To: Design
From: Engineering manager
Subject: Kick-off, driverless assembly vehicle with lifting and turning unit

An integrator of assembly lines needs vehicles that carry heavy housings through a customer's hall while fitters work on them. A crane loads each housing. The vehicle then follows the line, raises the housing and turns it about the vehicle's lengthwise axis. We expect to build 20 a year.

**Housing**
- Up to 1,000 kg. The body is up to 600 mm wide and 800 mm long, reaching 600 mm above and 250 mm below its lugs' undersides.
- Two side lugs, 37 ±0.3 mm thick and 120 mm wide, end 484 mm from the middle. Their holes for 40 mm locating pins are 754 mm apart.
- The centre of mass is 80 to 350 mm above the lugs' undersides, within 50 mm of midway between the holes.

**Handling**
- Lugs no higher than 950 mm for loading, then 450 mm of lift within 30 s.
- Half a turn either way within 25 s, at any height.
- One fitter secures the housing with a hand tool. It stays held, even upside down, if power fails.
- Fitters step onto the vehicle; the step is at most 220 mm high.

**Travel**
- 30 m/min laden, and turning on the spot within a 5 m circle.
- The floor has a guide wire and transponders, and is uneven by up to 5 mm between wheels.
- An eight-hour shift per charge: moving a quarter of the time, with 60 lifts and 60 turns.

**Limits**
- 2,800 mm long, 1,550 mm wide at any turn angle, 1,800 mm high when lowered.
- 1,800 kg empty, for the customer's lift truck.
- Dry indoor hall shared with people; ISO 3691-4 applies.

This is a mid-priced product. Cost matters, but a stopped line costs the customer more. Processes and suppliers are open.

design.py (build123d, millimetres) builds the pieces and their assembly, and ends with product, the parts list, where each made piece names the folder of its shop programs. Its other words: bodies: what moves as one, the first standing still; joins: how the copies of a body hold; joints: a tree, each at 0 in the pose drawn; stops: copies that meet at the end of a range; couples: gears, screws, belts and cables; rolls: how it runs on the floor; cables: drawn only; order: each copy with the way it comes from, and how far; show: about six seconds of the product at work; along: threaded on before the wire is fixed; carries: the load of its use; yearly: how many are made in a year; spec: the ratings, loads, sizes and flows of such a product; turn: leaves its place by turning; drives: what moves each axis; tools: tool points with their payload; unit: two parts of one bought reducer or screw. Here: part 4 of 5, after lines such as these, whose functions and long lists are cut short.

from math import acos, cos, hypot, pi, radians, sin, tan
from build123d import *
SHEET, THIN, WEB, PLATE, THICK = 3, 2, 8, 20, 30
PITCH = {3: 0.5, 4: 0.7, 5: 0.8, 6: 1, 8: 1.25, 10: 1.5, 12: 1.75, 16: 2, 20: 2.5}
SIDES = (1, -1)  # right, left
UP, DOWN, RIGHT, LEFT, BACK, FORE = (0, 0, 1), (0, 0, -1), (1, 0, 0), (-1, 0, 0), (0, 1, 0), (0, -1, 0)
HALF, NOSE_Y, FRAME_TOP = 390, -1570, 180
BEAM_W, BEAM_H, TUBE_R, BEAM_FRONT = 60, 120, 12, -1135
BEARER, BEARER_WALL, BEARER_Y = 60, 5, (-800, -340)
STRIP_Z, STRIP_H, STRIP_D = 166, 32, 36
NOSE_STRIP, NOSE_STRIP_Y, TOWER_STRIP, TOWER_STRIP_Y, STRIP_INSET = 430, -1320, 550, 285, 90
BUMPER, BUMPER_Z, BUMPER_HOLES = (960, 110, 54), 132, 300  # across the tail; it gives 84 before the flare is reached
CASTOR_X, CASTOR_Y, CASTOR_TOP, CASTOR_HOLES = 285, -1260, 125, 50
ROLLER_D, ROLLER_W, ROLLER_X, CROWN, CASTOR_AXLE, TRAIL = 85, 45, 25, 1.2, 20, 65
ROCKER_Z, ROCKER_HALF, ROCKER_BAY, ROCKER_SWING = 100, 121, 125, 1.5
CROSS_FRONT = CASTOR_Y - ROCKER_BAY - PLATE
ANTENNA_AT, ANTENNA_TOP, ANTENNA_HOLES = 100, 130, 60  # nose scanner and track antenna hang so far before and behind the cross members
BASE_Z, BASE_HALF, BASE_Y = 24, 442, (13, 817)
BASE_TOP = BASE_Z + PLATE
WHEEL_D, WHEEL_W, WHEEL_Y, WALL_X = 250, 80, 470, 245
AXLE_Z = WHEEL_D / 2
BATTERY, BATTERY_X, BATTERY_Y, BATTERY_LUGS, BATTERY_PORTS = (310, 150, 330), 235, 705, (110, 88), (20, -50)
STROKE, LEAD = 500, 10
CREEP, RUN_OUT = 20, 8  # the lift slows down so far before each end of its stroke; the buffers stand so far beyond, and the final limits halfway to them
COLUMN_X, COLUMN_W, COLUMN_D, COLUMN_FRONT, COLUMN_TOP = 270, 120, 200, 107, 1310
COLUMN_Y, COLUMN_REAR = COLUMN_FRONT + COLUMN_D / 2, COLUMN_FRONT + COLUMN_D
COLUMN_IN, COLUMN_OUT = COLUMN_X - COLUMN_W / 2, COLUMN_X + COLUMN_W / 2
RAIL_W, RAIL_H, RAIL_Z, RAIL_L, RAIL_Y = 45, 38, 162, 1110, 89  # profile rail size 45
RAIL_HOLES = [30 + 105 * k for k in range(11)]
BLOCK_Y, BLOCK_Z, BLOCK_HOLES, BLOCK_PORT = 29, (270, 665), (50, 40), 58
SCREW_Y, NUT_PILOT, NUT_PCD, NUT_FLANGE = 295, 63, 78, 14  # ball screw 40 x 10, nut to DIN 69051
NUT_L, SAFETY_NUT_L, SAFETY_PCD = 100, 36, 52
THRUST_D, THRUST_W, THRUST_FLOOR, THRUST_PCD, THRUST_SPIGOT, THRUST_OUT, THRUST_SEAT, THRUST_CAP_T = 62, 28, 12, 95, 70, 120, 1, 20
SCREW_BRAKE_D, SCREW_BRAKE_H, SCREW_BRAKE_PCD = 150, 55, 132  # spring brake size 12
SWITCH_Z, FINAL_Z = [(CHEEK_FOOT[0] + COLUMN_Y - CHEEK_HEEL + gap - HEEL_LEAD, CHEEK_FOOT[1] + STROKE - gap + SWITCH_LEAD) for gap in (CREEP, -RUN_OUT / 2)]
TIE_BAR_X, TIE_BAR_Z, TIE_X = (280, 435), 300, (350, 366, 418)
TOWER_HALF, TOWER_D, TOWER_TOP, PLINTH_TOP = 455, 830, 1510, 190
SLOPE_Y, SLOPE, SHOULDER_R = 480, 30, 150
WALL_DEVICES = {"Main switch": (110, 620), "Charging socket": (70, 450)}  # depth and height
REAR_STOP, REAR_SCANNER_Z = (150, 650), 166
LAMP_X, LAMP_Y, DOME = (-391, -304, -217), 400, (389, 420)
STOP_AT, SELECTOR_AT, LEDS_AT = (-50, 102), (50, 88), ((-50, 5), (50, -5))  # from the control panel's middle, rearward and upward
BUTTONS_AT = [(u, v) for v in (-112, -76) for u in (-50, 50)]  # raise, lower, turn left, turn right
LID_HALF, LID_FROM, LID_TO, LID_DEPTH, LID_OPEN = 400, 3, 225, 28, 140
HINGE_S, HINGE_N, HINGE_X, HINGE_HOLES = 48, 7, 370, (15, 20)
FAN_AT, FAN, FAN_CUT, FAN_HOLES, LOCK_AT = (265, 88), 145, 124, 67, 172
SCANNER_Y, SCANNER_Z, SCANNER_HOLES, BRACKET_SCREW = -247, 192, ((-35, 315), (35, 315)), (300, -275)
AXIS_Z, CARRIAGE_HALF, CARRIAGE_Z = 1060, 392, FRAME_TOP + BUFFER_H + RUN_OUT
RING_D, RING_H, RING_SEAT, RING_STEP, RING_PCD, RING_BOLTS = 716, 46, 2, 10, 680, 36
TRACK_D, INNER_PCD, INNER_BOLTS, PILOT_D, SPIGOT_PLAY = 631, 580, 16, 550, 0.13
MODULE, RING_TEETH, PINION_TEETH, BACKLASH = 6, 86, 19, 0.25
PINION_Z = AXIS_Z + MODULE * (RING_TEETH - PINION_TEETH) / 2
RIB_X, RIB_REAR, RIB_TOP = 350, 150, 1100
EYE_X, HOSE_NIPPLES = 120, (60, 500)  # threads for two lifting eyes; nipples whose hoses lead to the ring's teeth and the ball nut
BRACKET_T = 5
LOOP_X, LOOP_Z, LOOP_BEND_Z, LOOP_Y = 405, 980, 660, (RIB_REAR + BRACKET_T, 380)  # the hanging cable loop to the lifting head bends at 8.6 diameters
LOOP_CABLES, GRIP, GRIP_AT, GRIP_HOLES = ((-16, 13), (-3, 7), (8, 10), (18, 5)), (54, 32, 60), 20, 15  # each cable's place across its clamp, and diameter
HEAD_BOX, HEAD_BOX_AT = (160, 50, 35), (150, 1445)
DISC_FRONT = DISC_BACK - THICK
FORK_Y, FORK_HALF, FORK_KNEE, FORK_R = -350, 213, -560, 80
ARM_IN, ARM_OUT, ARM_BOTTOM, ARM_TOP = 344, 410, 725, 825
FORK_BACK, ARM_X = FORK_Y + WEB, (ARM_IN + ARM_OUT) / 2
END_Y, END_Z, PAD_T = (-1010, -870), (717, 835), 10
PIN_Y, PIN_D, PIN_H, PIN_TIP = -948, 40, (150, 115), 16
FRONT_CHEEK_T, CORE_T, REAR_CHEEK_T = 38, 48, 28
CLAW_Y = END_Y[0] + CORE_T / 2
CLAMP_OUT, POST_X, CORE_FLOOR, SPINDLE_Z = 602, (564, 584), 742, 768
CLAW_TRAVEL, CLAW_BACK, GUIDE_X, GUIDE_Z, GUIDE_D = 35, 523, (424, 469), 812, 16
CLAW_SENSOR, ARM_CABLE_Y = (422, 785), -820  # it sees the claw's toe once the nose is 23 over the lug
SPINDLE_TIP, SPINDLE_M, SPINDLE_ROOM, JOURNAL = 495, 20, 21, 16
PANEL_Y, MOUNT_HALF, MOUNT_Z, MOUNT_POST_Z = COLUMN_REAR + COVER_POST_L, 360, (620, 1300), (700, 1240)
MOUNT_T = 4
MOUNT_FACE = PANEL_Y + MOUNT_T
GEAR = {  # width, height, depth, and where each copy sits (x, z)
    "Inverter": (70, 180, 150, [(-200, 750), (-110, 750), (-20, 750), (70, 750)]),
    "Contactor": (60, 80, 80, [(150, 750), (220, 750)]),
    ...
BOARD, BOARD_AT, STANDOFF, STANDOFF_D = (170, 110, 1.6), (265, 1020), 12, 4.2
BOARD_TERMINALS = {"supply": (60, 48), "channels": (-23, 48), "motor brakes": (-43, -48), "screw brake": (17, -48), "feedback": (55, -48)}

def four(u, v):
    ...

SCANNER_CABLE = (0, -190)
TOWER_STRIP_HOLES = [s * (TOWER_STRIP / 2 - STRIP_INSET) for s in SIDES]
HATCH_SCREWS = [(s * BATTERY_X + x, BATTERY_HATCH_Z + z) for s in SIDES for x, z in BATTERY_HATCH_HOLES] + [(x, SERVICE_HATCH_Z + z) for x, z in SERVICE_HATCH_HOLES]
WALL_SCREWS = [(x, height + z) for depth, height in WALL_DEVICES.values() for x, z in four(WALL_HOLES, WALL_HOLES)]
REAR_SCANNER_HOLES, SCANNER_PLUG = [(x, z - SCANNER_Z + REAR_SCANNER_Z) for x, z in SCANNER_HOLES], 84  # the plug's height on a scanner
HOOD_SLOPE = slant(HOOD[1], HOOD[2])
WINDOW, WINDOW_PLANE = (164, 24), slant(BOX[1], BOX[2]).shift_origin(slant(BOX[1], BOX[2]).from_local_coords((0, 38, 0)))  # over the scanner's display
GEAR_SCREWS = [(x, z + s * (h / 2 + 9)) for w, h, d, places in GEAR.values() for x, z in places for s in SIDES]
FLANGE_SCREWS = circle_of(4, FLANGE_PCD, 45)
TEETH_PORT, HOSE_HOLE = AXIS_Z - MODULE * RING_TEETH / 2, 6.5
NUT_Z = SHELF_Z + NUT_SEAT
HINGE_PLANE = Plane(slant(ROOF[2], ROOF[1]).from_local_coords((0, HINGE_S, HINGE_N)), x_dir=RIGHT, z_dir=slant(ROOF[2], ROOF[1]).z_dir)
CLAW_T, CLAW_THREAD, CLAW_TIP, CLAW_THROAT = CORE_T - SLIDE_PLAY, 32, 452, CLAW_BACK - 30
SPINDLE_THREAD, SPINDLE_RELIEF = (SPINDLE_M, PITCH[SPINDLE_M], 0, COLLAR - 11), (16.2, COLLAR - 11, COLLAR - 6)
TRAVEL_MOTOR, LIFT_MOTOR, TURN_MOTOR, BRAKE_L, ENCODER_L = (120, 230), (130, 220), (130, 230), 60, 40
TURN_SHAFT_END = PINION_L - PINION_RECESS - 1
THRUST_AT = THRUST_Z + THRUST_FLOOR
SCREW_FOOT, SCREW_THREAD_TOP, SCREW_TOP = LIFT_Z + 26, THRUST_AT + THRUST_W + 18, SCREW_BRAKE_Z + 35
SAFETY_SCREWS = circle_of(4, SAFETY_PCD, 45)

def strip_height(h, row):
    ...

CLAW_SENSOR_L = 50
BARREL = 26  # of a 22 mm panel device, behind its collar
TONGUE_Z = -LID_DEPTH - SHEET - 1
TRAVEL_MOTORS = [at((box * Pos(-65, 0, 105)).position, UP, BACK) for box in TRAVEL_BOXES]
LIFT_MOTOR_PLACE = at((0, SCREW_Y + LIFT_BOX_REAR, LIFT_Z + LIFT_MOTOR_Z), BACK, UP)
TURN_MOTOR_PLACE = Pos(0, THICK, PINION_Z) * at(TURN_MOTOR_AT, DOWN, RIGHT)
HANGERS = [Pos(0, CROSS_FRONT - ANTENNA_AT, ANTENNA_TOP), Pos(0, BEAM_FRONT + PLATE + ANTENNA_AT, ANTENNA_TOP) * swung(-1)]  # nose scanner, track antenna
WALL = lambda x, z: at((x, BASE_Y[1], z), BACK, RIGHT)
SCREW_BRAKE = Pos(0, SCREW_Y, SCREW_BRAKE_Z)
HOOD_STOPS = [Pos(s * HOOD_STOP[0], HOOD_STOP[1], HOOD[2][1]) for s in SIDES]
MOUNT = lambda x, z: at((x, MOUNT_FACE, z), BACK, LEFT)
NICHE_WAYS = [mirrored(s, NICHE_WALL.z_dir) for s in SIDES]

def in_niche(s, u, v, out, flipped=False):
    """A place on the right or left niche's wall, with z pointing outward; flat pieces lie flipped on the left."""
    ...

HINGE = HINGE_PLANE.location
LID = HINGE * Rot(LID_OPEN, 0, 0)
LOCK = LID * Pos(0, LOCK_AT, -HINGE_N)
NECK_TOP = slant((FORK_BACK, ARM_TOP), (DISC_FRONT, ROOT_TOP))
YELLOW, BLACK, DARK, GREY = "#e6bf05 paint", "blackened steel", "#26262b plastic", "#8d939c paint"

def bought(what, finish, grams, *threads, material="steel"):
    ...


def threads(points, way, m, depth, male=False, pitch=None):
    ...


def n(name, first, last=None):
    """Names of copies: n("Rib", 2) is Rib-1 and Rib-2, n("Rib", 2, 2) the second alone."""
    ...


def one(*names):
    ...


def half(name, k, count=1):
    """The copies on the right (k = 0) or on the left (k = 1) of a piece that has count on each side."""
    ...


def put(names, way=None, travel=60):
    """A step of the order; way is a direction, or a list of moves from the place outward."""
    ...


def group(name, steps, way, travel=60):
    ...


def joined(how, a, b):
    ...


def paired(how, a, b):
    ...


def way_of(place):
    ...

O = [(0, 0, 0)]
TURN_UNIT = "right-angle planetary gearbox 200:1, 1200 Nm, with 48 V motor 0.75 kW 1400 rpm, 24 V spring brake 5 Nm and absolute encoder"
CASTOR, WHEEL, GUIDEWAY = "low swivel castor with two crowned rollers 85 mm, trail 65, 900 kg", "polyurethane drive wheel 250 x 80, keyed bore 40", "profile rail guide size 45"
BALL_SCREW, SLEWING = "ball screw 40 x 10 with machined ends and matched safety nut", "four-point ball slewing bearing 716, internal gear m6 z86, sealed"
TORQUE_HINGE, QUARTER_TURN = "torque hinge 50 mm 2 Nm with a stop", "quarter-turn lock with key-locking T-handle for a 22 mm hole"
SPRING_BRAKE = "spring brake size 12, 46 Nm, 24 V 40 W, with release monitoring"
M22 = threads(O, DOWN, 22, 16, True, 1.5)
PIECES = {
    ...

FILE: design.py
    "Turn gearbox": bought(TURN_UNIT, GREY, 28000), "Turn output": bought(TURN_UNIT, "steel", 3500, threads([(0, 0, TURN_SHAFT_END)], DOWN, 12, 30)),
    "Turn motor": bought(TURN_UNIT, "#2f4f86 paint", 11000), "Turn brake": bought(TURN_UNIT, "#3a3a42 paint", 2500), "Turn encoder": bought(TURN_UNIT, "aluminium", 300),
    "Rail": bought(GUIDEWAY, "steel", 11500), "Guide block": bought(GUIDEWAY, "steel", 2800, threads([(x, 0, z) for x, z in four(*BLOCK_HOLES)], BACK, 12, 15)),
    "Ball screw": bought(BALL_SCREW, "steel", 10500, threads([(0, 0, SCREW_THREAD_TOP)], DOWN, 30, 19, True, 1.5)),
    "Ball nut": bought(BALL_SCREW, "steel", 1900, threads([(x, y, -NUT_L) for x, y in SAFETY_SCREWS], UP, 5, 12)),
    "Safety nut": bought(BALL_SCREW, "bronze", 600, material="bronze"),
    "Screw brake": bought(SPRING_BRAKE, "#3a3a42 paint", 4400), "Brake rotor": bought(SPRING_BRAKE, "steel", 450),
    "Outer ring": bought(SLEWING, "#8c93a8 paint", 28000), "Inner ring": bought(SLEWING, "steel", 35000),
    "Battery": bought("lithium iron phosphate battery 25.6 V 100 Ah with protection circuit, thermistor and CAN port", DARK, 25000, material="ABS"),
    "Inverter": bought("motor inverter 48 V 35 A, 70 A peak, with safe torque off, encoder output and brake output", "#3a3a42 paint", 1600, material="aluminium"),
    "Contactor": bought("DC contactor 48 V 125 A with mirror contact, coil 24 V with varistor", DARK, 500, material="PA6-GF30 V0"),
    "Precharge unit": bought("precharge unit 48 V: relay, resistor 10 ohm 50 W and fuse 6 A", "aluminium", 300, material="aluminium"),
    "Braking resistor": bought("brake chopper 48 V, on at 59 V, with resistor 2 ohm 300 W, fuse 30 A and thermal switch", "aluminium", 1200, material="aluminium"),
    "Fuse block": bought("fuse holder with fuse 100 A 80 V", DARK, 250, material="PA6-GF30 V0"),
    "Converter": bought("DC converter 48 V to 24 V 20 A", "aluminium", 1000, material="aluminium"),
    "Circuit breaker": bought("electronic circuit breaker 24 V, four ways of 2 to 6 A", "#c9ccd1 plastic", 150, material="PC-ABS V0"),
    "Vehicle controller": bought("vehicle controller (PLC) 24 V with fieldbus and 48 inputs and outputs", "#c9ccd1 plastic", 700, material="PC-ABS V0"),
    "Safety controller": bought("two-channel safety controller 24 V with speed monitoring and feedback inputs", "#f0d020 plastic", 800, material="PC-ABS V0"),
    "Main switch": bought("battery isolator switch 125 A 80 V, run - off - charge, lockable", "#c0281e plastic", 650, material="PA6-GF30 V0"),
    "Radio": bought("WLAN client 24 V", "#c9ccd1 plastic", 300, material="PC-ABS V0"),
    "Charging socket": bought("battery charging socket 80 A 80 V with pilot contact and flap, keyed for 48 V", "#2a56a8 plastic", 350, material="PA6-GF30 V0"),
    "Terminal strip": bought("distribution terminal block 48 V 125 A and 24 V, with a 10 A fused way", GREY, 450, material="PA6 V0"),
    "Nose strip": bought("safety contact strip 430 on its rail, 24 V", "#34343e plastic", 400, threads([(s * (NOSE_STRIP / 2 - STRIP_INSET), 0, 0) for s in SIDES], FORE, 6, 12), material="aluminium"),
    "Tower strip": bought("safety contact strip 550 on its rail, 24 V", "#26262b plastic", 500, threads([(x, 0, 0) for x in TOWER_STRIP_HOLES], FORE, 6, 12), material="aluminium"),
    "Rear bumper": bought("foam safety bumper 960 x 110 on its rail, 24 V", "#26262b plastic", 2200, threads([(s * BUMPER_HOLES, 0, 0) for s in SIDES], FORE, 6, 12), material="aluminium"),
    "Nose scanner": bought("compact safety laser scanner 24 V on its foot", DARK, 750, threads([(s * ANTENNA_HOLES, 0, 0) for s in SIDES], DOWN, 6, 14), material="aluminium"),
    "Final limit sensor": bought("inductive safety sensor 40 x 40 on a slotted foot, range 20 mm, two channels, 24 V", "#f0d020 plastic", 150, material="PBT-GF30"),
    "Claw sensor": bought("inductive safety sensor M12 x 1, flush, two channels, 24 V", "nickel", 30, threads([(0, 0, 1 - REAR_CHEEK_T)], UP, 12, REAR_CHEEK_T - 1, True, 1), material="brass"),
    "Track antenna": bought("guide-wire antenna 24 V", DARK, 600, threads([(s * ANTENNA_HOLES, 0, 0) for s in SIDES], DOWN, 6, 14), material="PC"),
    "Transponder reader": bought("transponder reader 24 V", DARK, 350, material="PC"),
    "Limit switch": bought("inductive proximity sensor 40 x 40 on a slotted foot, range 20 mm, 24 V", "#e07818 plastic", 130, material="PBT-GF30"),
    "Laser scanner": bought("safety laser scanner 24 V", DARK, 1200, threads([(x, 0, z - SCANNER_Z) for x, z in SCANNER_HOLES], FORE, 6, 12), material="aluminium"),
    "Cable clamp": bought("strain relief clamp for four cables", DARK, 90, threads([(0, 0, s * GRIP_HOLES) for s in SIDES], BACK, 5, 13), material="PA6-GF30"),
    "Head box": bought("passive distribution box with twelve M12 sockets, 24 V", DARK, 300, material="PBT-GF30"),
    "Stop button": bought("emergency stop button 22 mm, two break contacts 24 V", "#d81e1e plastic", 60, M22, material="PA6"),
    "Selector": bought("selector switch 22 mm 24 V", "#1f5560 plastic", 50, M22, material="PA6"),
    "Push button": bought("push button 22 mm 24 V", DARK, 25, M22, material="PA6"),
    "LED bar": bought("self-adhesive LED status bar 24 V 1 W", "#4a4a50 plastic", 15, material="PC"),
    "Lamp base": bought("LED beacon 24 V 2 W for a 22 mm hole", "#d8d4c8 plastic", 50, M22, threads([(0, 0, 20)], DOWN, 44, 8, pitch=2), material="PC"),
    **{f"{colour} lens": bought(f"screw-on cap, {colour.lower()}", finish, 30, threads(O, DOWN, 44, 7, True, 2), material="PC")
       for colour, finish in (("Red", "#d8102c plastic"), ("Amber", "#f58a1a plastic"), ("Green", "#0a9a78 plastic"))},
    "Radio dome": bought("WLAN dome antenna for a 22 mm hole", "white plastic", 120, M22, material="ASA"),
    "Panel nut": bought("mounting ring M22 x 1.5", DARK, 3, threads(O, DOWN, 22, 6, pitch=1.5), material="PA6"),
    "Filter fan": bought("filter fan 145 x 145, 24 V 5 W", "#2a2820 plastic", 450, threads([(x, y, 0) for x, y in four(FAN_HOLES, FAN_HOLES)], UP, 4, 9), material="ABS V0"),
    "Fixed leaf": bought(TORQUE_HINGE, YELLOW, 75, threads([(s * HINGE_HOLES[0], -HINGE_HOLES[1], -HINGE_N) for s in SIDES], UP, 4, 5)),
    "Moving leaf": bought(TORQUE_HINGE, YELLOW, 60, threads([(s * HINGE_HOLES[0], HINGE_HOLES[1], -HINGE_N) for s in SIDES], UP, 4, 5)),
    "Lock housing": bought(QUARTER_TURN, DARK, 50, M22, material="zinc"),
    "Lock insert": bought(QUARTER_TURN, DARK, 90, threads([(0, 0, TONGUE_Z - 3)], UP, 6, 11), material="zinc"),
    "Lock tongue": bought("lock tongue 60 mm", "zinc steel", 30),
}
PIECES["Spindle"]["threads"] = threads(O, UP, SPINDLE_M, SPINDLE_THREAD[3], male=True)
PIECES["Claw"]["threads"] = threads([(CLAW_BACK, 0, SPINDLE_Z)], LEFT, SPINDLE_M, CLAW_THREAD)

OUTWARD = (RIGHT, LEFT)
HANDS = ("Right", "Left")
WHEEL_BEARINGS = ("Wheel bearing", "Wheel roller bearing")
CARRIAGE_PIECES = one("Carriage plate", "Nut shelf", "Moving loop bracket") + n("Rib", 2) + n("Nut cheek", 2) + n("Cover post", 5, 8)
SHELL_PIECES = one("Right cover", "Left cover", "Roof", "Lid rest") + n("Niche wall", 2) + n("Niche floor", 2) + n("Niche back", 2) + n("Cover boss", 4)
LENSES = one("Red lens", "Amber lens", "Green lens")
SWITCHGEAR = [copy for name, (w, h, d, places) in GEAR.items() for copy in n(name, len(places))]


def unit(name, k=0):
    return [f"{name} {part}-{k + 1}" for part in ("gearbox", "motor", "brake", "encoder")]


def inner_rings(k):
    return [f"{name} inner-{k + 1}" for name in WHEEL_BEARINGS]


def wheel_body(k):
    single = ("Wheel shaft", "Inner spacer", "Wheel lock nut", "Wheel key", "Gearbox key", "Wheel centre", "Tyre", "End washer", "Lock washer", "End bolt", "Travel output")
    return [c for name in single for c in half(name, k)] + inner_rings(k)


ROLLERS = ("right outer roller", "right inner roller", "left inner roller", "left outer roller")
BODIES = {
    "chassis": one("Base plate"),
    "right wheel": wheel_body(0), "left wheel": wheel_body(1),
    "rocker": one("Rocker") + n("Rocker lug", 2) + n("Rocker bush", 2) + n("Castor plate", 2) + n("Castor screw", 8) + n("Castor nut", 8),
    "right fork": ["Castor fork-1"], "left fork": ["Castor fork-2"], **{name: [f"Castor rollers-{k + 1}"] for k, name in enumerate(ROLLERS)},
    "screw": one("Ball screw", "Lift output", "Thrust bearing inner", "Screw lock nut", "Brake key", "Brake rotor") + ["Gearbox key-3"],
    "head": (CARRIAGE_PIECES + SHELL_PIECES + LENSES + unit("Turn") + one("Ball nut", "Safety nut", "Outer ring", "Back panel", "Radio dome", "Ring grommet") + n("Nut screw", 8)
             + n("Guide block", 4) + n("Block screw", 16) + n("Ring screw", RING_BOLTS) + n("Access plug", INNER_BOLTS) + n("Flange bolt", 4) + n("Shell screw", 7) + n("Back screw", 6)
             + n("Control panel", 2) + n("Panel screw", 8) + n("Stop button", 2) + n("Selector", 2) + n("Push button", 8) + n("LED bar", 4) + n("Lamp base", 3)
             + n("Panel nut", 16) + n("Fixed leaf", 2) + n("Hinge screw", 4) + n("Loop screw", 3, 4) + ["Cable clamp-2", "Head box-1"] + n("Head box screw", 2)
             + n("Clinch nut", 6) + n("Finger lip", 2) + n("Safety nut screw", 4) + n("Bracket screw", 8) + n("Grease nipple", 6)),
    "pinion": one("Pinion", "Turn output", "Pinion washer", "Pinion screw") + n("Pinion key", 2),
    "cradle": (one("Inner ring", "Fixture plate", "Neck top", "Neck bottom", "Fork web", "Right arm end", "Left arm end", "Long pin", "Short pin", "Right cheek", "Left cheek")
               + n("Fixture screw", INNER_BOLTS)
               + [c for name in ("Neck side", "Arm web", "Bulkhead", "Seat pad", "Rear cheek", "Clamp core", "Claw sensor", "Arm grommet") for c in n(name, 2)]
               + [c for name in ("Arm plate", "Pad screw", "Clamp dowel", "Cheek screw", "End screw", "Cross screw", "Guide pin") for c in n(name, 4)]),
    "right claw": ["Claw-1"], "left claw": ["Claw-2"],
    "right spindle": one("Spindle", "Spindle head", "Head pin"), "left spindle": ["Spindle-2", "Spindle head-2", "Head pin-2"],
    "lid": one("Lid", "Filter fan", "Lock housing") + n("Moving leaf", 2) + n("Lid screw", 4) + n("Fan screw", 4) + ["Panel nut-17"],
    "lock": one("Lock insert", "Lock tongue", "Tongue screw"),
}

BEAMS, COLUMNS, COVERS = one("Right beam", "Left beam"), n("Column", 2), one("Right cover", "Left cover")
ARM_ENDS, PLINTHS, PLINTH_FRONTS = one("Right arm end", "Left arm end"), one("Right plinth", "Left plinth"), one("Right plinth front", "Left plinth front")
CROSS_MEMBERS = one("Rear cross member", "Front cross member")
JOINS = [
    # MAG fillet welds on the frames, TIG on the sheet covers
    *joined("weld", one("Base plate"), COLUMNS + one("Mast web") + n("Wheel wall", 2) + n("Corner post", 2) + n("Rear post", 2)),
    *[j for name in ("Column cap", "Rail seat", "Wheel wall", "Tie bar") for j in paired("weld", COLUMNS, n(name, 2))],
    *paired("weld", COLUMNS, BEAMS), *joined("weld", COLUMNS, one("Mast web")),
    *joined("weld", COLUMNS[:1], n("Cover post", 2) + one("Fixed loop bracket")), *joined("weld", COLUMNS[1:], n("Cover post", 3, 4)),
    *joined("weld", BEAMS, n("Deck bearer", 2) + one("Rear cross member", "Nose frame")),
    *joined("weld", one("Nose frame"), one("Front cross member", "Antenna bracket") + n("Toe flare", 2)),
    *joined("weld", CROSS_MEMBERS, n("Stop bar", 2)), *paired("weld", CROSS_MEMBERS[::-1], n("Antenna bracket", 2)),
    *joined("weld", one("Rocker"), n("Rocker lug", 2)),
    *joined("weld", one("Carriage plate"), n("Rib", 2)), *joined("weld", n("Nut cheek", 2), one("Nut shelf")),
    *joined("weld", ["Rib-1"], n("Cover post", 5, 6) + one("Moving loop bracket")), *joined("weld", ["Rib-2"], n("Cover post", 7, 8)),
    *joined("weld", one("Fixture plate"), one("Neck top", "Neck bottom") + n("Neck side", 2)), *joined("weld", n("Neck side", 2), one("Neck top", "Neck bottom")),
    *joined("weld", one("Fork web"), one("Neck top", "Neck bottom") + n("Arm plate", 4) + ARM_ENDS), *paired("weld", n("Neck side", 2), n("Arm web", 2)),
    *[j for k in (0, 1) for j in joined("weld", half("Arm plate", k, 2), half("Arm web", k) + half("Bulkhead", k) + [ARM_ENDS[k]])],
    *paired("weld", n("Arm web", 2), ARM_ENDS), *paired("weld", n("Bulkhead", 2), n("Arm web", 2)), *paired("weld", n("Bulkhead", 2), n("Neck side", 2)),
    *joined("weld", one("Neck top"), ["Arm plate-2", "Arm plate-4"]), *joined("weld", one("Neck bottom"), ["Arm plate-1", "Arm plate-3"]),
    *paired("weld", PLINTHS, PLINTH_FRONTS),
    *joined("weld", one("Hood"), n("Hood side", 2) + n("Scanner box side", 2) + one("Scanner box")), *joined("weld", one("Scanner box"), n("Scanner box side", 2)),
    *joined("weld", one("Roof"), COVERS + n("Niche wall", 2) + n("Niche back", 2)), *joined("weld", COVERS, one("Lid rest")),
    *[j for name in ("Niche floor", "Niche back") for j in paired("weld", COVERS, n(name, 2)) + paired("weld", n("Niche wall", 2), n(name, 2))],
    *[j for k in (0, 1) for j in joined("weld", [COVERS[k]], half("Cover boss", k, 2))],
    *paired("press", n("Rocker bush", 2), n("Rocker lug", 2)), *paired("press", n("Shaft seal", 2), n("Bearing cap", 2)),
    *[j for k in (0, 1) for j in joined("press", inner_rings(k), half("Wheel shaft", k))],
    *paired("press", n("Top plate pin", 2), n("Column cap", 2)), *paired("press", n("Head pin", 2), n("Spindle", 2)),
    *[j for k in (0, 1) for j in joined("press", half("Guide pin", k, 2), one(f"{HANDS[k]} cheek")) + joined("press", half("Clamp dowel", k, 2), [ARM_ENDS[k]])],
    *joined("press", n("Standoff", 6), one("Mounting plate")), *joined("press", n("Access plug", INNER_BOLTS), one("Carriage plate")),
    *[j for k in (0, 1) for j in joined("press", half("Clinch nut", k, 3), [COVERS[k]])], *paired("glue", n("Finger lip", 2), COVERS),
    *joined("glue", n("Mat", 2), one("Front deck")), ["Name plate-1", "Hood-1", "glue"], ["Scanner window-1", "Scanner box-1", "glue"],
    *[j for k in (0, 1) for j in joined("glue", half("LED bar", k, 2), half("Control panel", k))],
    *paired("glue", n("Side skirt", 2) + n("Front skirt", 2) + one("Back skirt"), PLINTHS + PLINTH_FRONTS + one("Back plinth")),
]


def hinge(name, on, moves, point, axis, **more):
    return {"name": name, "type": "hinge", "on": on, "moves": moves, "at": list(point), "axis": list(axis), **more}


SPINDLE_TURNS = 360 * CLAW_TRAVEL / PITCH[SPINDLE_M]
JOINTS = [
    {"name": "lift", "type": "slide", "on": "chassis", "moves": "head", "at": [0, RAIL_Y - RAIL_H / 2, sum(BLOCK_Z) / 2], "axis": list(UP), "range": [-RUN_OUT, STROKE + RUN_OUT]},
    hinge("turn", "head", "cradle", (0, RING_SEAT - 28, AXIS_Z), BACK, range=[-180, 180]),
    hinge("lift screw", "chassis", "screw", (0, SCREW_Y, THRUST_AT + THRUST_W / 2), DOWN),
    hinge("pinion", "head", "pinion", (0, THICK + 50, PINION_Z), BACK),
    hinge("rocker", "chassis", "rocker", (0, CASTOR_Y, ROCKER_Z), BACK, range=[-ROCKER_SWING, ROCKER_SWING], holds_by="load"),
    hinge("lid", "head", "lid", HINGE.position, RIGHT, range=[-LID_OPEN, 0], holds_by=["Fixed leaf-1", "Moving leaf-1"]),
    hinge("lock", "lid", "lock", LOCK.position, way_of(LOCK), range=[-90, 0], holds_by=["Lock housing-1", "Lock insert-1"]),
]
for s, word in zip(SIDES, ("right", "left")):
    JOINTS += [
        hinge(f"{word} wheel", "chassis", f"{word} wheel", (s * (WALL_X + 38), WHEEL_Y, AXLE_Z), RIGHT),
        hinge(f"{word} swivel", "rocker", f"{word} fork", (s * CASTOR_X, CASTOR_Y, 100), UP),
        *[hinge(f"{word} {row} roller", f"{word} fork", f"{word} {row} roller", (s * (CASTOR_X + t * ROLLER_X), CASTOR_Y + TRAIL, ROLLER_D / 2), RIGHT)
          for t, row in zip(SIDES, ("outer", "inner"))],
        hinge(f"{word} spindle", "cradle", f"{word} spindle", (s * sum(POST_X) / 2, CLAW_Y, SPINDLE_Z), (-s, 0, 0), range=[0, SPINDLE_TURNS]),
        {"name": f"{word} claw", "type": "slide", "on": "cradle", "moves": f"{word} claw", "at": [s * GUIDE_X[1], CLAW_Y, SPINDLE_Z], "axis": [s, 0, 0], "range": [0, CLAW_TRAVEL]},
    ]


def drive_steps(k):
    out, inward = OUTWARD[k], OUTWARD[1 - k]
    bearings = [[f"{name} {ring}-{k + 1}" for ring in ("inner", "outer")] for name in WHEEL_BEARINGS]
    bench = [put(half("Wheel shaft", k)), put(bearings[1], inward, 240), put(half("Inner spacer", k), inward, 220), put(half("Outer spacer", k), inward, 220),
             put(bearings[0], inward, 170), put(half("Wheel lock nut", k), inward, 150), put(half("Cartridge", k), inward, 240), put(half("Bearing cap", k), out, 90),
             put(half("Shaft seal", k), out, 80), put(half("Cap screw", k, 4), out, 30), put(half("Gearbox key", k), UP, 20), put(half("Wheel key", k), UP, 20)]
    return [*group(f"cartridge {k + 1}", bench, out, 200), put(unit("Travel", k) + half("Travel output", k), inward, 135), put(half("Cartridge screw", k, 4), out, 60),
            put(half("Wheel centre", k) + half("Tyre", k), out, 100), put(half("End washer", k), out, 30), put(half("Lock washer", k), out, 30),
            put(half("End bolt", k), out, 40)]


def clamp_steps(k):
    out, inward = OUTWARD[k], OUTWARD[1 - k]
    bench = [put(half("Clamp core", k)), put(half("Spindle", k), inward, 50), put(half("Spindle head", k), out, 25), put(half("Head pin", k), FORE, 30),
             put(half("Claw", k), inward, 130), put(half("Rear cheek", k), BACK, 20), put(one(f"{HANDS[k]} cheek"), FORE, 20), put(half("Guide pin", k, 2), FORE, 130),
             put(half("Cheek screw", k, 2), FORE, 120), put(half("Claw sensor", k), BACK, 40)]
    return [put(half("Clamp dowel", k, 2), FORE, 20), *group(f"clamp {k + 1}", bench, FORE, 100), put(half("End screw", k, 2), FORE, 65), put(half("Cross screw", k, 2), inward, 90)]


def plinth_steps(k):
    out, inward = OUTWARD[k], OUTWARD[1 - k]
    bench = [put([PLINTHS[k]]), put([PLINTH_FRONTS[k]], FORE, 30), put(half("Front skirt", k), DOWN, 30), put(half("Side skirt", k), DOWN, 30),
             put(half("Tower strip", k), out, 20), put(half("Strip screw", k, 2), inward, 20)]
    return [put(half("Casing side", k), out, 30), put(half("Casing screw", k, 4), out, 20), put(half("Plinth spacer", k, 2) + half("Grommet", k), out, 20),
            *group(f"plinth {k + 1}", bench, out, 110), put(half("Plinth screw", k, 2), out, 35)]


def panel_steps(k):
    out = NICHE_WAYS[k]
    bench = [put(half("Control panel", k)), put(half("Stop button", k) + half("Selector", k) + half("Push button", k, 4) + half("LED bar", k, 2), out, 35),
             put(half("Panel nut", k, 6), -out, 35)]
    return [*group(f"panel {k + 1}", bench, out, 35), put(half("Panel screw", k, 4), out, 12)]


def both(name, way=None, travel=60, count=1):
    """Steps for the right and the left copies, each from its own side unless way is given."""
    return [put(half(name, k, count), way or OUTWARD[k], travel) for k in (0, 1)]


LID_OUT = way_of(LID)
NECK_STEPS = [put(one("Fixture plate")), put(one("Neck bottom"), FORE), *both("Neck side"), put(one("Neck top"), NECK_TOP.z_dir)]
CRADLE_STEPS = [
    # the neck is welded and its seat milled; a jig then holds it by that seat, and the finished arm ends by their bores
    *group("neck", NECK_STEPS, None), put(one("Fork web"), FORE),
    put(["Arm plate-1"], RIGHT), put(["Arm plate-3"], LEFT), put(["Arm plate-2"], RIGHT), put(["Arm plate-4"], LEFT), *both("Bulkhead", travel=180), *both("Arm web"), put(ARM_ENDS, FORE),
    put(one("Long pin", "Short pin"), UP, 50), put(n("Seat pad", 2), UP, 170), put(n("Pad screw", 4), UP, 30), *both("Arm grommet", travel=20), *clamp_steps(0), *clamp_steps(1),
]
CARRIAGE_STEPS = [
    put(one("Carriage plate")), put(n("Rib", 2), BACK), put(n("Cover post", 5, 6), RIGHT), put(n("Cover post", 7, 8), LEFT), put(one("Moving loop bracket"), BACK),
    put(one("Head box", "Ring grommet"), BACK), put(n("Head box screw", 2), BACK, 20), put(n("Grease nipple", 6), FORE, 25),
    put(one("Outer ring", "Inner ring"), FORE), put(n("Ring screw", RING_BOLTS), FORE, 75), *group("cradle", CRADLE_STEPS, FORE, 60), put(n("Fixture screw", INNER_BOLTS), BACK, 110),
    put(n("Access plug", INNER_BOLTS), BACK, 20),
    *group("turn drive", [put(unit("Turn") + one("Turn output")), put(["Pinion key-1"], [[0, 0, -10], [0, -80, 0]]), put(["Pinion key-2"], [[0, 0, 10], [0, -80, 0]]),
                          put(one("Pinion"), FORE, 80), put(one("Pinion washer"), FORE, 25), put(one("Pinion screw"), FORE, 45)], BACK, 100),
    *[put(n("Flange bolt", k + 1, k + 1), [[0, 32, 0], [70 if x > 0 else -70, 0, 0], [0, 300, 0]]) for k, (x, z) in enumerate(FLANGE_SCREWS)],
]
BALL_SCREW_STEPS = [
    put(one("Ball screw", "Ball nut", "Safety nut")), put(n("Safety nut screw", 4), DOWN, 55), put(["Gearbox key-3"], RIGHT, 20),
    *group("nut bracket", [put(one("Nut shelf")), *both("Nut cheek")], UP, 820), put(n("Nut screw", 8), DOWN, 32),
]
MAST_STEPS = [put(one("Mast web")), *both("Column"), put(n("Column cap", 2), UP), put(n("Rail seat", 2), FORE)]
ROCKER_BAY_STEPS = [put(one("Rear cross member")), put(n("Stop bar", 2), FORE), put(one("Front cross member"), FORE)]
REAR_WALL_STEPS = [
    put(one("Casing back")), put(one("Main switch", "Charging socket") + ["Stop button-3"], BACK, 120), put(["Panel nut-18"], FORE, 30),
    put(n("Hatch screw", len(HATCH_SCREWS) + 1, len(HATCH_SCREWS + WALL_SCREWS)), BACK, 15),
]
SHELL_STEPS = [
    put(one("Roof")), put(COVERS[:1], RIGHT), put(COVERS[1:], LEFT), put(one("Lid rest"), -HINGE_PLANE.z_dir), put(n("Niche back", 2), FORE, 280), put(n("Niche floor", 2), FORE, 280),
    *both("Niche wall", travel=150), put(n("Cover boss", 2), LEFT, 20), put(n("Cover boss", 3, 4), RIGHT, 20),
    put(n("Clinch nut", 6), FORE, 20), put(["Finger lip-1"], LEFT, 20), put(["Finger lip-2"], RIGHT, 20),
    *panel_steps(0), *panel_steps(1), put(n("Lamp base", 3) + one("Radio dome"), UP, 35), put(n("Panel nut", 13, 16), DOWN, 30), put(LENSES, UP, 15),
    *group("lid", [put(one("Lid")), put(one("Filter fan"), LID_OUT), put(one("Lock housing", "Lock insert"), LID_OUT, 45),
                   *[put(half("Fixed leaf", k) + half("Moving leaf", k), LID_OUT, 20) for k in (0, 1)], put(n("Lid screw", 4) + n("Fan screw", 4), -LID_OUT, 15),
                   put(["Panel nut-17"], -LID_OUT, 40), put(one("Lock tongue"), -LID_OUT, 15), put(one("Tongue screw"), -LID_OUT, 15)], HINGE_PLANE.z_dir, 60),
    put(n("Hinge screw", 4), -HINGE_PLANE.z_dir, 15),
]
ORDER = [
    # mast and rocker bay are welded and machined by themselves; a jig then holds them, and both wheel walls on one mandrel, while the chassis is welded; then it is painted
    put(one("Base plate")), *group("mast", MAST_STEPS, UP), put(n("Wheel wall", 2), BACK, 400), put(BEAMS[:1], RIGHT), put(BEAMS[1:], LEFT), put(n("Deck bearer", 2), UP, 130),
    *group("rocker bay", ROCKER_BAY_STEPS, UP, 180), put(one("Nose frame"), FORE, 460), put(n("Antenna bracket", 2), UP), *both("Toe flare"),
    put(n("Corner post", 2) + n("Rear post", 2), UP), put(n("Cover post", 4) + n("Tie bar", 2) + one("Fixed loop bracket"), BACK, 100),
    # on stands: what lies under the platform, and the travel drives
    put(n("Wide grommet", 2) + one("Long grommet"), BACK, 30),
    *group("rocker", [put(one("Rocker")), put(n("Rocker lug", 2), DOWN), put(["Rocker bush-1"], BACK, 30), put(["Rocker bush-2"], FORE, 30),
                      *[put(half("Castor plate", k) + half("Castor fork", k) + half("Castor rollers", k, 2), DOWN) for k in (0, 1)],
                      put(n("Castor nut", 8)[::2], BACK, 40), put(n("Castor nut", 8)[1::2], FORE, 40), put(n("Castor screw", 8), UP, 50)], DOWN, 170),
    put(one("Rocker pin"), BACK, 300), put(["End washer-3"], FORE, 20), put(["Lock washer-3"], FORE, 20), put(["End bolt-3"], FORE, 40),
    put(one("Right guard", "Left guard"), DOWN, 80), put(n("Guard washer", 2), FORE, 20), put(n("Guard screw", 4), FORE, 30),
    put(one("Nose scanner", "Track antenna", "Transponder reader"), DOWN, 110), put(n("Nose screw", 5, 8), UP, 25), put(n("Sensor screw", 2), DOWN, 20),
    *drive_steps(0), *drive_steps(1),
    # the lift
    put(one("Limit switch", "Final limit sensor"), LEFT), put(["Limit switch-2", "Final limit sensor-2"], RIGHT),
    put(n("Sensor screw", 3, 4) + n("Sensor screw", 7, 8), LEFT, 20), put(n("Sensor screw", 5, 6) + n("Sensor screw", 9, 10), RIGHT, 20),
    put(n("Rail", 2), FORE, 20), put(n("Rail screw", 2 * len(RAIL_HOLES)), FORE, 55), put(n("Guide block", 4)[::2], UP, RAIL_L), put(n("Guide block", 4)[1::2], UP, 700),
    put(n("Buffer", 2) + n("Gearbox mount", 4), UP, 20), put(unit("Lift") + one("Lift output"), UP, 1400), put(n("Foot screw", 4), UP, 40),
    *group("ball screw", BALL_SCREW_STEPS, UP, 1000), put(n("Cap shim", 2), UP, 20),
    *group("top plate", [put(one("Top plate")), put(n("Buffer", 3, 4), DOWN, 20)], UP, 150), put(n("Top plate screw", 8), UP, 55),
    put(one("Thrust housing"), UP, 110), put(one("Thrust bearing inner", "Thrust bearing outer"), UP, 100), put(one("Screw lock nut"), UP, 70), put(one("Brake key"), RIGHT, 20),
    put(one("Thrust cap"), UP, 70), put(n("Thrust screw", 4), UP, 85), put(one("Screw brake", "Brake rotor"), UP, 50), put(n("Brake screw", 3), UP, 80),
    # the carriage hangs by its eyes and is offered to blocks and nut bracket from the front; its screws are tightened there, so that each block keeps the place that its rail gives it.
    # With the head at the top, the top plate is shimmed and shifted until the screw turns freely, and pinned
    *group("carriage", CARRIAGE_STEPS, [[0, -3, 0], [0, 0, 20], [0, -300, 0]]), put(n("Block screw", 16), FORE, 50), put(n("Bracket screw", 8), FORE, 60), put(n("Top plate pin", 2), UP, 50),
    # the platform
    put(one("Rear deck"), UP), put(n("Deck screw", 7, 12), UP, 25), put(["Wide grommet-3"], UP),
    *group("scanner", [put(one("Scanner bracket")), put(one("Laser scanner"), FORE), put(n("Scanner screw", 2), BACK, 20)], UP, 60), put(n("Scanner screw", 3, 4), UP, 20),
    *group("hood", [put(one("Hood")), *both("Hood side"), put(one("Scanner box"), FORE), *both("Scanner box side"), put(one("Name plate"), HOOD_SLOPE.z_dir, 20),
                    put(one("Scanner window"), -WINDOW_PLANE.z_dir, 10), put(n("Stop button", 4, 5), UP, 35), put(n("Panel nut", 19, 20), DOWN, 35)], FORE, 1600),
    *both("Hood screw", travel=20, count=2), *both("Nose strip"), put(n("Nose screw", 2), LEFT, 25), put(n("Nose screw", 3, 4), RIGHT, 25),
    put(one("Front deck"), UP), put(n("Deck screw", 6), UP, 25), put(n("Mat", 2), UP),
    # the electrics
    put(n("Battery", 2), UP, 100), put(n("Battery screw", 8), UP, 30),
    *group("mounting plate", [put(one("Mounting plate")), put(n("Standoff", 6), FORE, 20), put(SWITCHGEAR, BACK), put(n("Device screw", len(GEAR_SCREWS)), BACK, 20),
                              put(one("Relay board"), BACK), put(n("Board screw", 6), BACK, 15)], BACK, 100),
    put(n("Mounting screw", 4), BACK, 25), put(n("Cable clamp", 2), RIGHT, 80), put(n("Loop screw", 4), FORE, 20),
    # the covers
    *group("rear wall", REAR_WALL_STEPS, BACK, 130), put(n("Casing screw", 9, 14), BACK, 20), *plinth_steps(0), *plinth_steps(1), put(n("Plinth spacer", 5, 6) + ["Grommet-3"], BACK, 20),
    *group("back plinth", [put(one("Back plinth")), put(one("Back skirt"), DOWN, 30), put(one("Rear bumper"), BACK, 20), put(n("Strip screw", 5, 6), FORE, 20)], BACK, 60),
    put(n("Plinth screw", 5, 6), BACK, 140), put(["Laser scanner-2"], BACK),
    *[put([f"Scanner screw-{k}"], [[0, -18, 0], [4 * x, 0, 0], [0, 200, 0]]) for k, (x, z) in enumerate(REAR_SCANNER_HOLES, 5)],
    put(n("Battery hatch", 2) + one("Service hatch"), BACK), put(n("Hatch screw", len(HATCH_SCREWS)), BACK, 15),
    *group("shell", SHELL_STEPS, UP, 1350), put(n("Shell screw", 3), UP, 25), put(n("Shell screw", 4, 5), RIGHT, 25), put(n("Shell screw", 6, 7), LEFT, 25),
    put(one("Back panel"), BACK), put(n("Back screw", 6), BACK, 20),
]


# ---------------------------------------------------------------- cables

def cable(d, *route, finish="black rubber"):
    """A cable through the corners of route, bent at 3.3 diameters, or at a corner's fourth number. A name in the route is the body that carries what follows."""
    body, stations = "chassis", []
    for item in route:
        if isinstance(item, str):
            body = item
        else:
            x, y, z, r = (*item, 3.3 * d)[:4]
            stations.append((body, Vector(x, y, z), r))
    ways = [(b[1] - a[1]).normalized() for a, b in zip(stations, stations[1:])]
    through = [(*stations[0][:2], ways[0])]
    for (body, corner, r), before, after in zip(stations[1:], ways, ways[1:]):
        cut = r * tan(radians(before.get_angle(after)) / 2)
        through += [(body, corner - before * cut, before), (body, corner + after * cut, after)] if cut > 0.01 else [(body, corner, after)]
    through.append((*stations[-1][:2], ways[-1]))
    return {"d": d, "finish": finish, "through": [[body, [round(v, 1) for v in p], [round(v, 3) for v in way]] for body, p, way in through]}


def socket(name, row, across=0, k=0):
    """A socket in one of the strips of a device on the mounting plate."""
    w, h, d, places = GEAR[name]
    return Vector(places[k][0] + across, MOUNT_FACE + d + 8, places[k][1] + strip_height(h, row))


def safety(across, row=-1):
    return socket("Safety controller", row, across)


def control(across, row=-1):
    return socket("Vehicle controller", row, across)


def terminal(name):
    return (MOUNT(*BOARD_AT) * Pos(*BOARD_TERMINALS[name], STANDOFF - MOUNT_T + BOARD[2])).position


def wall_terminal(name, x, z):
    depth, height = WALL_DEVICES[name]
    return Vector(x, BASE_Y[1] - depth, height + z)


def head_socket(row, across):
    return Vector(HEAD_BOX_AT[0] + across, THICK + HEAD_BOX[2] + 8, HEAD_BOX_AT[1] + strip_height(HEAD_BOX[1], row))


def spot(place, x=0, y=0, z=0):
    return (place * Pos(x, y, z)).position


def link(d, a, b, lane, **look):
    """From one socket to the plane y = lane, and into another."""
    return cable(d, a, (a.X, lane, a.Z), (b.X, lane, b.Z), b, **look)


def lead(d, a, lane, *route, **look):
    return cable(d, a, (a.X, lane, a.Z), *route, **look)


def under_plate(d, a, lane, x, y, z, *route):
    """Down behind the mounting plate, and forward under it."""
    return lead(d, a, lane, (x, lane, z), (x, y, z), *route, finish=SIGNAL)


def to_lift_sensor(a, lane, s, z):
    x, turn_at = s * (COLUMN_IN - 25), min(z, MOUNT_Z[0] + 20)
    return under_plate(5, a, lane, s * (COLUMN_X + 5 + 15 * (z > turn_at)), 355, MOUNT_Z[0] - 16, *[(x, 355, h) for h in sorted({turn_at, z})], (x, COLUMN_Y + 20, z))


def to_tail(d, a, lane, x, y, z):
    """Down between the rear wall's devices and a battery, and out through the wall."""
    return lead(d, a, lane, (x, lane, 700), (x, lane, z + 70), (0, lane, z), (0, y, z), finish=SIGNAL)

def to_head(k, a, lane, *route, **look):
    """Through both clamps and the hanging loop, over the rib, and up the carriage's back beside the rail."""
    (across, d), front, rear = LOOP_CABLES[k], LOOP_Y[0] + GRIP_AT, LOOP_Y[1] + GRIP_AT
    x, over, r, bend = LOOP_X + across, LOOP_Z + 85 + 16 * k, (rear - front) / 2, RIB_TOP + 30
    return lead(d, a, lane, (x, lane, over), (x, rear, over), *[(x, y, LOOP_BEND_Z - r, r - 1) for y in (rear, front)], "head", (x, front, bend),
                (RISERS[k][0], ON_PLATE, bend), (RISERS[k][0], ON_PLATE, RISERS[k][1]), *route, **look)


def to_claw_sensor(s):
    """Through arm and neck, where it has room to twist by half a turn each way, and out along the ring's axis."""
    (x, z), y, middle, plug = CLAW_SENSOR, 62 - 4 * s, (ARM_BOTTOM + ARM_TOP) / 2, head_socket(-1, 20 + 10 * s)
    arm = [(x, PIN_Y - REAR_CHEEK_T / 2 + 1 + CLAW_SENSOR_L, z), (x, END_Y[1] - 15, z), (x + 10, ARM_CABLE_Y - 35, z), (x + 10, ARM_CABLE_Y, z), (ARM_X, ARM_CABLE_Y, z),
           (ARM_X, FORK_Y - 80, z), (ARM_IN, FORK_Y - 25, middle), (ARM_IN, FORK_BACK + 25, middle), (4, DISC_FRONT - 60, AXIS_Z)]
    return cable(5, "cradle", *[(s * u, v, w) for u, v, w in arm], "head", (s * 4, y, AXIS_Z), (plug.X, y, AXIS_Z), (plug.X, y, OVER_MAST - 20), (plug.X, 100, OVER_MAST),
                 (plug.X, 100, plug.Z), plug, finish=SIGNAL)


def grease_hose(s, *route):
    x, z = s * HOSE_NIPPLES[0], HOSE_NIPPLES[1]
    return cable(6, "head", (x, THICK, z), (x, HOSE_Y, z), (x, HOSE_Y, OVER_WEB), *route, finish="white plastic")


def motor_plugs(place, d, length):
    """Where the power cable and the encoder cable end."""
    return spot(place, d / 2 + 36, 0, length - 60), spot(place, 45, 0, length + BRAKE_L + 24)


def behind_panel(s, u, v, depth):
    return in_niche(s, u, v, -depth).position


def panel_wires(s):  # the loom behind a control panel, as one strand from device to device
    ends = [(*SELECTOR_AT, BARREL - THIN), (*LEDS_AT[1], -THIN), *[(*BUTTONS_AT[k], BARREL - THIN) for k in (3, 1, 0, 2)], (*LEDS_AT[0], -THIN)]
    return [cable(2.5, "head", *[behind_panel(s, u + du, v, depth) for u, v, du, depth in ((*a[:2], 2, a[2]), (*a[:2], 2, 36), (*b[:2], -2, 36), (*b[:2], -2, b[2]))], finish=SIGNAL)
            for a, b in zip(ends, ends[1:])]


def from_head_box(across, lane, *route):
    a = head_socket(1, across)
    return cable(5, "head", a, (a.X, lane, a.Z), *route, finish=SIGNAL)


PLUS, MINUS, POWER, SIGNAL, FEEDBACK = "#c0281e plastic", "black rubber", "#e07818 plastic", "#77777c plastic", "#2e8b45 plastic"
POLE_Z, OVER_MAST, UNDER_ROOF, OVER_WEB = BASE_TOP + BATTERY[2] + 14, 1400, 1450, 745
ON_PLATE, HOSE_Y, RISERS = THICK + 8, THICK + 25, ((302, 1320), (315, 1336), (326, 1352), (336, 1385))
BEAM_MOUTH, BEHIND_MAST, BEAM_RUN = COLUMN_REAR + BRACKET_T + 3.5, 372, 150
LIFT_PLUGS, TURN_ENCODER = motor_plugs(LIFT_MOTOR_PLACE, *LIFT_MOTOR), motor_plugs(TURN_MOTOR_PLACE, *TURN_MOTOR)[1]
TURN_PLUG, BRAKE_PLUG = spot(TURN_MOTOR_PLACE, 90, 0, TURN_MOTOR[1] - 96), spot(SCREW_BRAKE, 0, SCREW_BRAKE_D / 2, 30)
POLES = [Vector(s * BATTERY_X + t * 110, BATTERY_Y, POLE_Z) for s in SIDES for t in SIDES]
POLE_TOPS = [p + Vector(0, 0, 70) for p in POLES]
CAN_PORTS = [Vector(s * BATTERY_X + t * BATTERY_PORTS[0], BATTERY_Y + BATTERY_PORTS[1], POLE_Z - 4) for s in SIDES for t in SIDES]
NOSE_SCANNER_Y, ANTENNA_Y = [p.position.Y for p in HANGERS]

# Rails: two 25.6 V batteries in series give 48 V, 100 A fused (25 mm2), to the main switch in the rear wall. At "run" it feeds the terminal strip,
#   at "charge" only the charging socket (two cores of 25 mm2); the socket's pilot contact also bars all motion while a plug is in.
#   From the strip 48 V feeds the converter (fused 10 A; 24 V, 20 A), and through both contactors in series the four inverters (70 A peak each),
#   whose plus and minus are looped from one to the next (16 mm2). Contactor 2 closes first, the precharge unit fills the bus round contactor 1
#   with 5 A at most, and then that closes. The brake chopper on the bus switches its resistor in only above 59 V; it has its own fuse of 30 A (4 mm2).
# Inverters 1 to 4 drive the left wheel, the lift, the turn and the right wheel. Each orange cable holds three phases (4 mm2) and the 24 V brake pair;
#   each green one the encoder. Fieldbus, safe torque off and brake supply are looped from inverter to inverter, each in a cable of its own.
# 24 V goes through the circuit breaker to the vehicle controller (4 A), the safety controller (4 A), the radio (2 A) and the relay board (6 A).
# The safety controller reads, on two channels, three scanners, four contact strips, the rear bumper, five stop buttons, both final limits,
#   both claw sensors, the panels' buttons, and the wheels' encoders (0.6 m/s forward, 0.3 m/s in reverse).
#   The hood's two stop buttons, in series, use four cores of the front scanner's cable and branch off at its plug.
#   It drives each contactor by its own cable and reads its mirror contact there. It gives safe torque off, and holds the board's four force-guided
#   relays, whose break contacts it reads back: two cut plus and minus of the motor brakes (3 A), two those of the screw brake (1.7 A).
#   A scanner brakes the drives and then takes their torque off. A stop button, strip, bumper or final limit also drops both contactors and closes all brakes.
#   Lift and turn run only while a button is held, and the turn only while both claws are shut. Each lift brake is tried alone at every start.
# The vehicle controller reads antenna, transponder reader, both limit switches, the batteries' CAN bus and the chopper's thermal switch, commands the
#   inverters by fieldbus, and switches lamps and fan. Panels, claw sensors, lamps and fan are reached through one 25-core cable and
#   the head box; the turn motor, its encoder and the radio dome (a passive antenna, on coax) have their own cables in the same loop, all of flexing grade.
CABLES = [
    # 48 V
    cable(11, POLES[1], POLE_TOPS[1], POLE_TOPS[2], POLES[2], finish=PLUS),
    lead(11, socket("Fuse block", -1), BATTERY_Y, POLE_TOPS[0], POLES[0], finish=PLUS),
    lead(11, socket("Terminal strip", -1, -55), 785, (POLES[3].X, 785, 620), POLE_TOPS[3], POLES[3]),
    link(11, socket("Fuse block", 1), wall_terminal("Main switch", 20, 0), 640, finish=PLUS),
    link(11, wall_terminal("Main switch", 0, 22), socket("Terminal strip", 1, 20), 615, finish=PLUS),
    link(11, wall_terminal("Main switch", -20, -20), wall_terminal("Charging socket", -20, 25), 665, finish=PLUS),
    link(11, wall_terminal("Charging socket", 20, 25), socket("Terminal strip", -1, -40), 690),
    link(11, socket("Terminal strip", -1, 55), socket("Contactor", 1, 14, 1), 540, finish=PLUS),
    link(11, socket("Contactor", -1, 14, 1), socket("Contactor", -1, -14), 525, finish=PLUS),
    link(9, socket("Contactor", 1, -14), socket("Inverter", 1, 12, 3), 605, finish=PLUS),
    link(9, socket("Terminal strip", -1, 15), socket("Inverter", 2, 24, 3), 590),
    *[link(9, socket("Inverter", row, 12, k), socket("Inverter", row, -12, k + 1), 580, finish=colour) for row, colour in ((1, PLUS), (2, MINUS)) for k in range(3)],
    link(4, socket("Contactor", -1, 2), socket("Precharge unit", -1, 20), 510, finish=PLUS),
    link(4, socket("Contactor", 1, 0), socket("Precharge unit", -1, -35), 490, finish=PLUS),
    link(6, socket("Inverter", 1, -12), socket("Braking resistor", 1, 10), 580, finish=PLUS),
    link(6, socket("Inverter", 2, -12), socket("Braking resistor", 1, -10), 595),
    link(7, socket("Terminal strip", 1, -38), socket("Converter", 1, -35), 675),
    # 24 V and signals on the mounting plate
    link(7, socket("Converter", 1, 35), socket("Circuit breaker", 1, -25), 525),
    link(5, socket("Circuit breaker", -1, -30), control(-85, 1), 485),
    link(5, socket("Circuit breaker", -1, -10), safety(-66, 1), 515),
    link(5, socket("Circuit breaker", -1, 10), terminal("supply"), 530),
    link(5, socket("Circuit breaker", -1, 30), socket("Radio", -1, -20), 485),
    link(5, safety(50, 1), terminal("channels"), 528, finish=SIGNAL),
    link(4, safety(68, 1), terminal("feedback"), 515, finish=SIGNAL),
    link(4, safety(32, 1), socket("Precharge unit", 1, 30), 515, finish=SIGNAL),
    link(5, safety(27), socket("Contactor", 1, 16), 665, finish=SIGNAL),
    link(5, safety(36), socket("Contactor", 1, -14, 1), 515, finish=SIGNAL),
    link(4, safety(0), socket("Inverter", 2, 3, 3), 680, finish=SIGNAL),
    link(5, terminal("motor brakes"), socket("Inverter", 1, 3, 3), 625, finish=SIGNAL),
    lead(5, terminal("screw brake"), 450, (BOARD_AT[0] - 15, 450, 1350), (0, 450, BRAKE_PLUG.Z), BRAKE_PLUG, finish=SIGNAL),
    link(5, control(60, 1), socket("Radio", -1, 20), 495, finish=SIGNAL),
    link(5, control(88, 1), safety(-50, 1), 520, finish=SIGNAL),
    link(5, control(-88), socket("Inverter", 1, -24), 572, finish=SIGNAL),
    link(4, control(-74), socket("Braking resistor", -1), 600, finish=SIGNAL),
    *[link(d, socket("Inverter", row, across, k), socket("Inverter", row, -across, k + 1), lane, finish=SIGNAL)
      for d, row, across, lane in ((5, 1, 24, 563), (5, 1, 3, 594), (4, 2, 3, 594)) for k in range(3)],
    link(8, control(75, 1), socket("Terminal strip", -1, -25), 545, finish=SIGNAL),
    link(6, safety(0, 1), socket("Terminal strip", -1, -10), 525, finish=SIGNAL),
    # batteries and rear wall
    cable(5, CAN_PORTS[1], *[p + Vector(0, 0, 25) for p in CAN_PORTS[1:3]], CAN_PORTS[2], finish=SIGNAL),
    lead(5, control(-30), CAN_PORTS[3].Y, CAN_PORTS[3] + Vector(0, 0, 220), CAN_PORTS[3], finish=SIGNAL),
    link(4, control(30), wall_terminal("Charging socket", -28, -20), 635, finish=SIGNAL),
    link(5, safety(18), spot(WALL(*REAR_STOP), 0, 0, -BARREL), 610, finish=SIGNAL),
    # travel and lift motors
    *[link(d, socket("Inverter", -1, across, k), plug, lane, finish=colour) for k, place in zip((3, 0), TRAVEL_MOTORS)
      for d, across, plug, lane, colour in zip((13, 7), (-12, 12), motor_plugs(place, *TRAVEL_MOTOR), (612, 580), (POWER, FEEDBACK))],
    link(5, socket("Inverter", -1, 24), safety(-45), 630, finish=FEEDBACK),
    link(5, socket("Inverter", -1, 24, 3), safety(9), 630, finish=FEEDBACK),
    lead(13, socket("Inverter", -1, -12, 1), 600, (0, 600, 420), LIFT_PLUGS[0] + Vector(0, 0, 90), LIFT_PLUGS[0], finish=POWER),
    lead(7, socket("Inverter", -1, 12, 1), LIFT_PLUGS[1].Y, LIFT_PLUGS[1] + Vector(0, 0, 200), LIFT_PLUGS[1], finish=FEEDBACK),
    # sensors of the chassis
    *[under_plate(5, safety(63 * s), lane, s * TIE_X[1], BEAM_MOUTH, 590, (s * TIE_X[1], BEAM_MOUTH, BEAM_RUN), (s * TIE_X[1], BEAM_FRONT - 10, BEAM_RUN),
                  (s * TIE_X[1], BEAM_FRONT - 50, STRIP_Z), (s * TIE_X[1], NOSE_STRIP_Y, STRIP_Z), (s * HALF, NOSE_STRIP_Y, STRIP_Z)) for s, lane in zip(SIDES, (595, 640))],
    *[under_plate(5, safety(71 * s), lane, s * TIE_X[2], BEAM_MOUTH, 500, (s * TIE_X[2], BEAM_MOUTH, TIE_BAR_Z - 30),
                  (s * TIE_X[2], TOWER_STRIP_Y, STRIP_Z + 40), (s * TIE_X[2], TOWER_STRIP_Y, STRIP_Z), (s * TOWER_HALF, TOWER_STRIP_Y, STRIP_Z)) for s, lane in zip(SIDES, (615, 605))],
    to_tail(5, safety(-9), 770, 58, TOWER_D, BUMPER_Z),
    to_tail(7, safety(-27), 755, -58, BASE_Y[1], REAR_SCANNER_Z + SCANNER_PLUG),
    under_plate(7, safety(-36), 670, -250, BEHIND_MAST, 585, (-165, BEHIND_MAST, 440), (-165, BEHIND_MAST, 110), (-160, 60, 110),
                (0, -90, 110), (*SCANNER_CABLE, 110), (*SCANNER_CABLE, SCANNER_Z + SCANNER_PLUG), (0, SCANNER_Y, SCANNER_Z + SCANNER_PLUG)),
    *[cable(5, (s * 7, SCANNER_Y, SCANNER_Z + SCANNER_PLUG), (s * 7, SCANNER_CABLE[1], SCANNER_Z + SCANNER_PLUG), spot(p, 0, 0, -70), spot(p, 0, 0, -BARREL), finish=SIGNAL)
      for s, p in zip(SIDES, HOOD_STOPS)],
    under_plate(7, safety(54), 685, TIE_X[0], BEAM_MOUTH, 600, (TIE_X[0], BEAM_MOUTH, BEAM_RUN), (TIE_X[0], BEAM_FRONT - 5, BEAM_RUN), (TIE_X[0], BEAM_FRONT - 40, STRIP_Z + 4),
                (CASTOR_X, BEAM_FRONT - 60, STRIP_Z), (CASTOR_X, CROSS_FRONT - 40, STRIP_Z), (140, NOSE_SCANNER_Y, 90), (40, NOSE_SCANNER_Y, 90)),
    under_plate(6, control(70), 700, 240, BEHIND_MAST, 585, (157, BEHIND_MAST, 440), (157, BEHIND_MAST, 110), (157, 60, 110),
                (40, -300, 90), (0, BEARER_Y[0] + 80, 90), (0, BEARER_Y[0] + 20, 90)),
    under_plate(6, control(80), 710, 255, BEHIND_MAST, 585, (166, BEHIND_MAST, 440), (166, BEHIND_MAST, 110), (166, 60, 110),
                (115, -300, 90), (115, ANTENNA_Y, 90), (80, ANTENNA_Y, 90)),
    to_lift_sensor(control(90), 715, 1, SWITCH_Z[0]), to_lift_sensor(control(-50), 700, -1, SWITCH_Z[1]),
    to_lift_sensor(safety(45), 565, 1, FINAL_Z[1]), to_lift_sensor(safety(-54), 630, -1, FINAL_Z[0]),
    # to the lifting head
    to_head(0, socket("Inverter", -1, -12, 2), 735,
            (140, ON_PLATE, RISERS[0][1]), (140, ON_PLATE, TURN_PLUG.Z + 80), TURN_PLUG + Vector(0, 0, 80), TURN_PLUG, finish=POWER),
    to_head(1, socket("Inverter", -1, 12, 2), 745, (122, ON_PLATE, RISERS[1][1]), (122, ON_PLATE, TURN_ENCODER.Z), TURN_ENCODER + Vector(50, 0, 0), TURN_ENCODER, finish=FEEDBACK),
    to_head(2, socket("Terminal strip", 1, 55), 520,
            (HEAD_BOX_AT[0] + 110, 110, OVER_MAST), head_socket(-1, 60) + Vector(0, 40, 0), head_socket(-1, 60), finish=SIGNAL),
    to_head(3, socket("Radio", 1, 30), 760, (300, 120, OVER_MAST), (300, 320, OVER_MAST), (*DOME, OVER_MAST), (*DOME, TOWER_TOP - BARREL)),
    # on the lifting head
    *[from_head_box(across, lane, behind_panel(s, u, v + 6, 60), behind_panel(s, u, v + 6, BARREL - THIN))
      for s, across, lane, (u, v) in ((1, 68, 95, STOP_AT), (1, 48, 150, SELECTOR_AT), (-1, -68, 95, STOP_AT), (-1, -50, 150, SELECTOR_AT))],
    *panel_wires(1), *panel_wires(-1), to_claw_sensor(1), to_claw_sensor(-1),
    *[from_head_box(-32 + 18 * k, 170 + 15 * k, (-100, 170 + 15 * k, UNDER_ROOF), (x, LAMP_Y - 60, UNDER_ROOF), (x, LAMP_Y, UNDER_ROOF), (x, LAMP_Y, TOWER_TOP - BARREL))
      for k, x in enumerate(LAMP_X)],
    from_head_box(24, SLOPE_Y - 60, spot(HINGE, 170, 0, -50), spot(HINGE, 170, 55, -30), "lid", spot(LID, 170, 0, -60), spot(LID, 170, FAN_AT[1], -40),
                  spot(LID, FAN_AT[0] - FAN_CUT / 2 + 1, FAN_AT[1], -40)),
    # grease hoses to the ball nut's flange and to the ring's teeth
    grease_hose(1, (0, SCREW_Y - 70, OVER_WEB), *[(0, SCREW_Y - y, NUT_Z - NUT_FLANGE / 2) for y in (70, 35)]),
    grease_hose(-1, (0, HOSE_Y, TEETH_PORT), (0, -4, TEETH_PORT)),
]

product = {
    "name": "Driverless assembly vehicle with lifting and turning unit",
    "yearly": 20,
    "pieces": PIECES,
    "bodies": BODIES,
    "joins": JOINS,
    "joints": JOINTS,
    "stops": [
        {"joint": "lift", "at": -RUN_OUT, "between": ["Carriage plate-1", "Buffer-1"]}, {"joint": "lift", "at": STROKE + RUN_OUT, "between": ["Nut cheek-1", "Buffer-3"]},
        {"joint": "rocker", "at": -ROCKER_SWING, "between": ["Rocker-1", "Stop bar-1"]}, {"joint": "rocker", "at": ROCKER_SWING, "between": ["Rocker-1", "Stop bar-2"]},
        {"joint": "lid", "at": 0, "between": ["Moving leaf-1", "Fixed leaf-1"]}, {"joint": "lid", "at": -LID_OPEN, "between": ["Lid-1", "Lid rest-1"]},
        *[{"joint": f"{word} claw", "at": end, "between": [f"Claw-{k}", stop]} for k, word in ((1, "right"), (2, "left"))
          for end, stop in ((0, ARM_ENDS[k - 1]), (CLAW_TRAVEL, f"Spindle-{k}"))],
    ],
    "couples": [
        {"follows": "lift screw", "drive": "lift", "ratio": 360 / LEAD, "between": ["Ball screw-1", "Ball nut-1"], "unit": True},
        {"follows": "pinion", "drive": "turn", "ratio": RING_TEETH / PINION_TEETH, "between": ["Pinion-1", "Inner ring-1"]},
        *[{"follows": f"{word} claw", "drive": f"{word} spindle", "ratio": PITCH[SPINDLE_M] / 360, "between": [f"Claw-{k}", f"Spindle-{k}"]} for k, word in ((1, "right"), (2, "left"))],
    ],
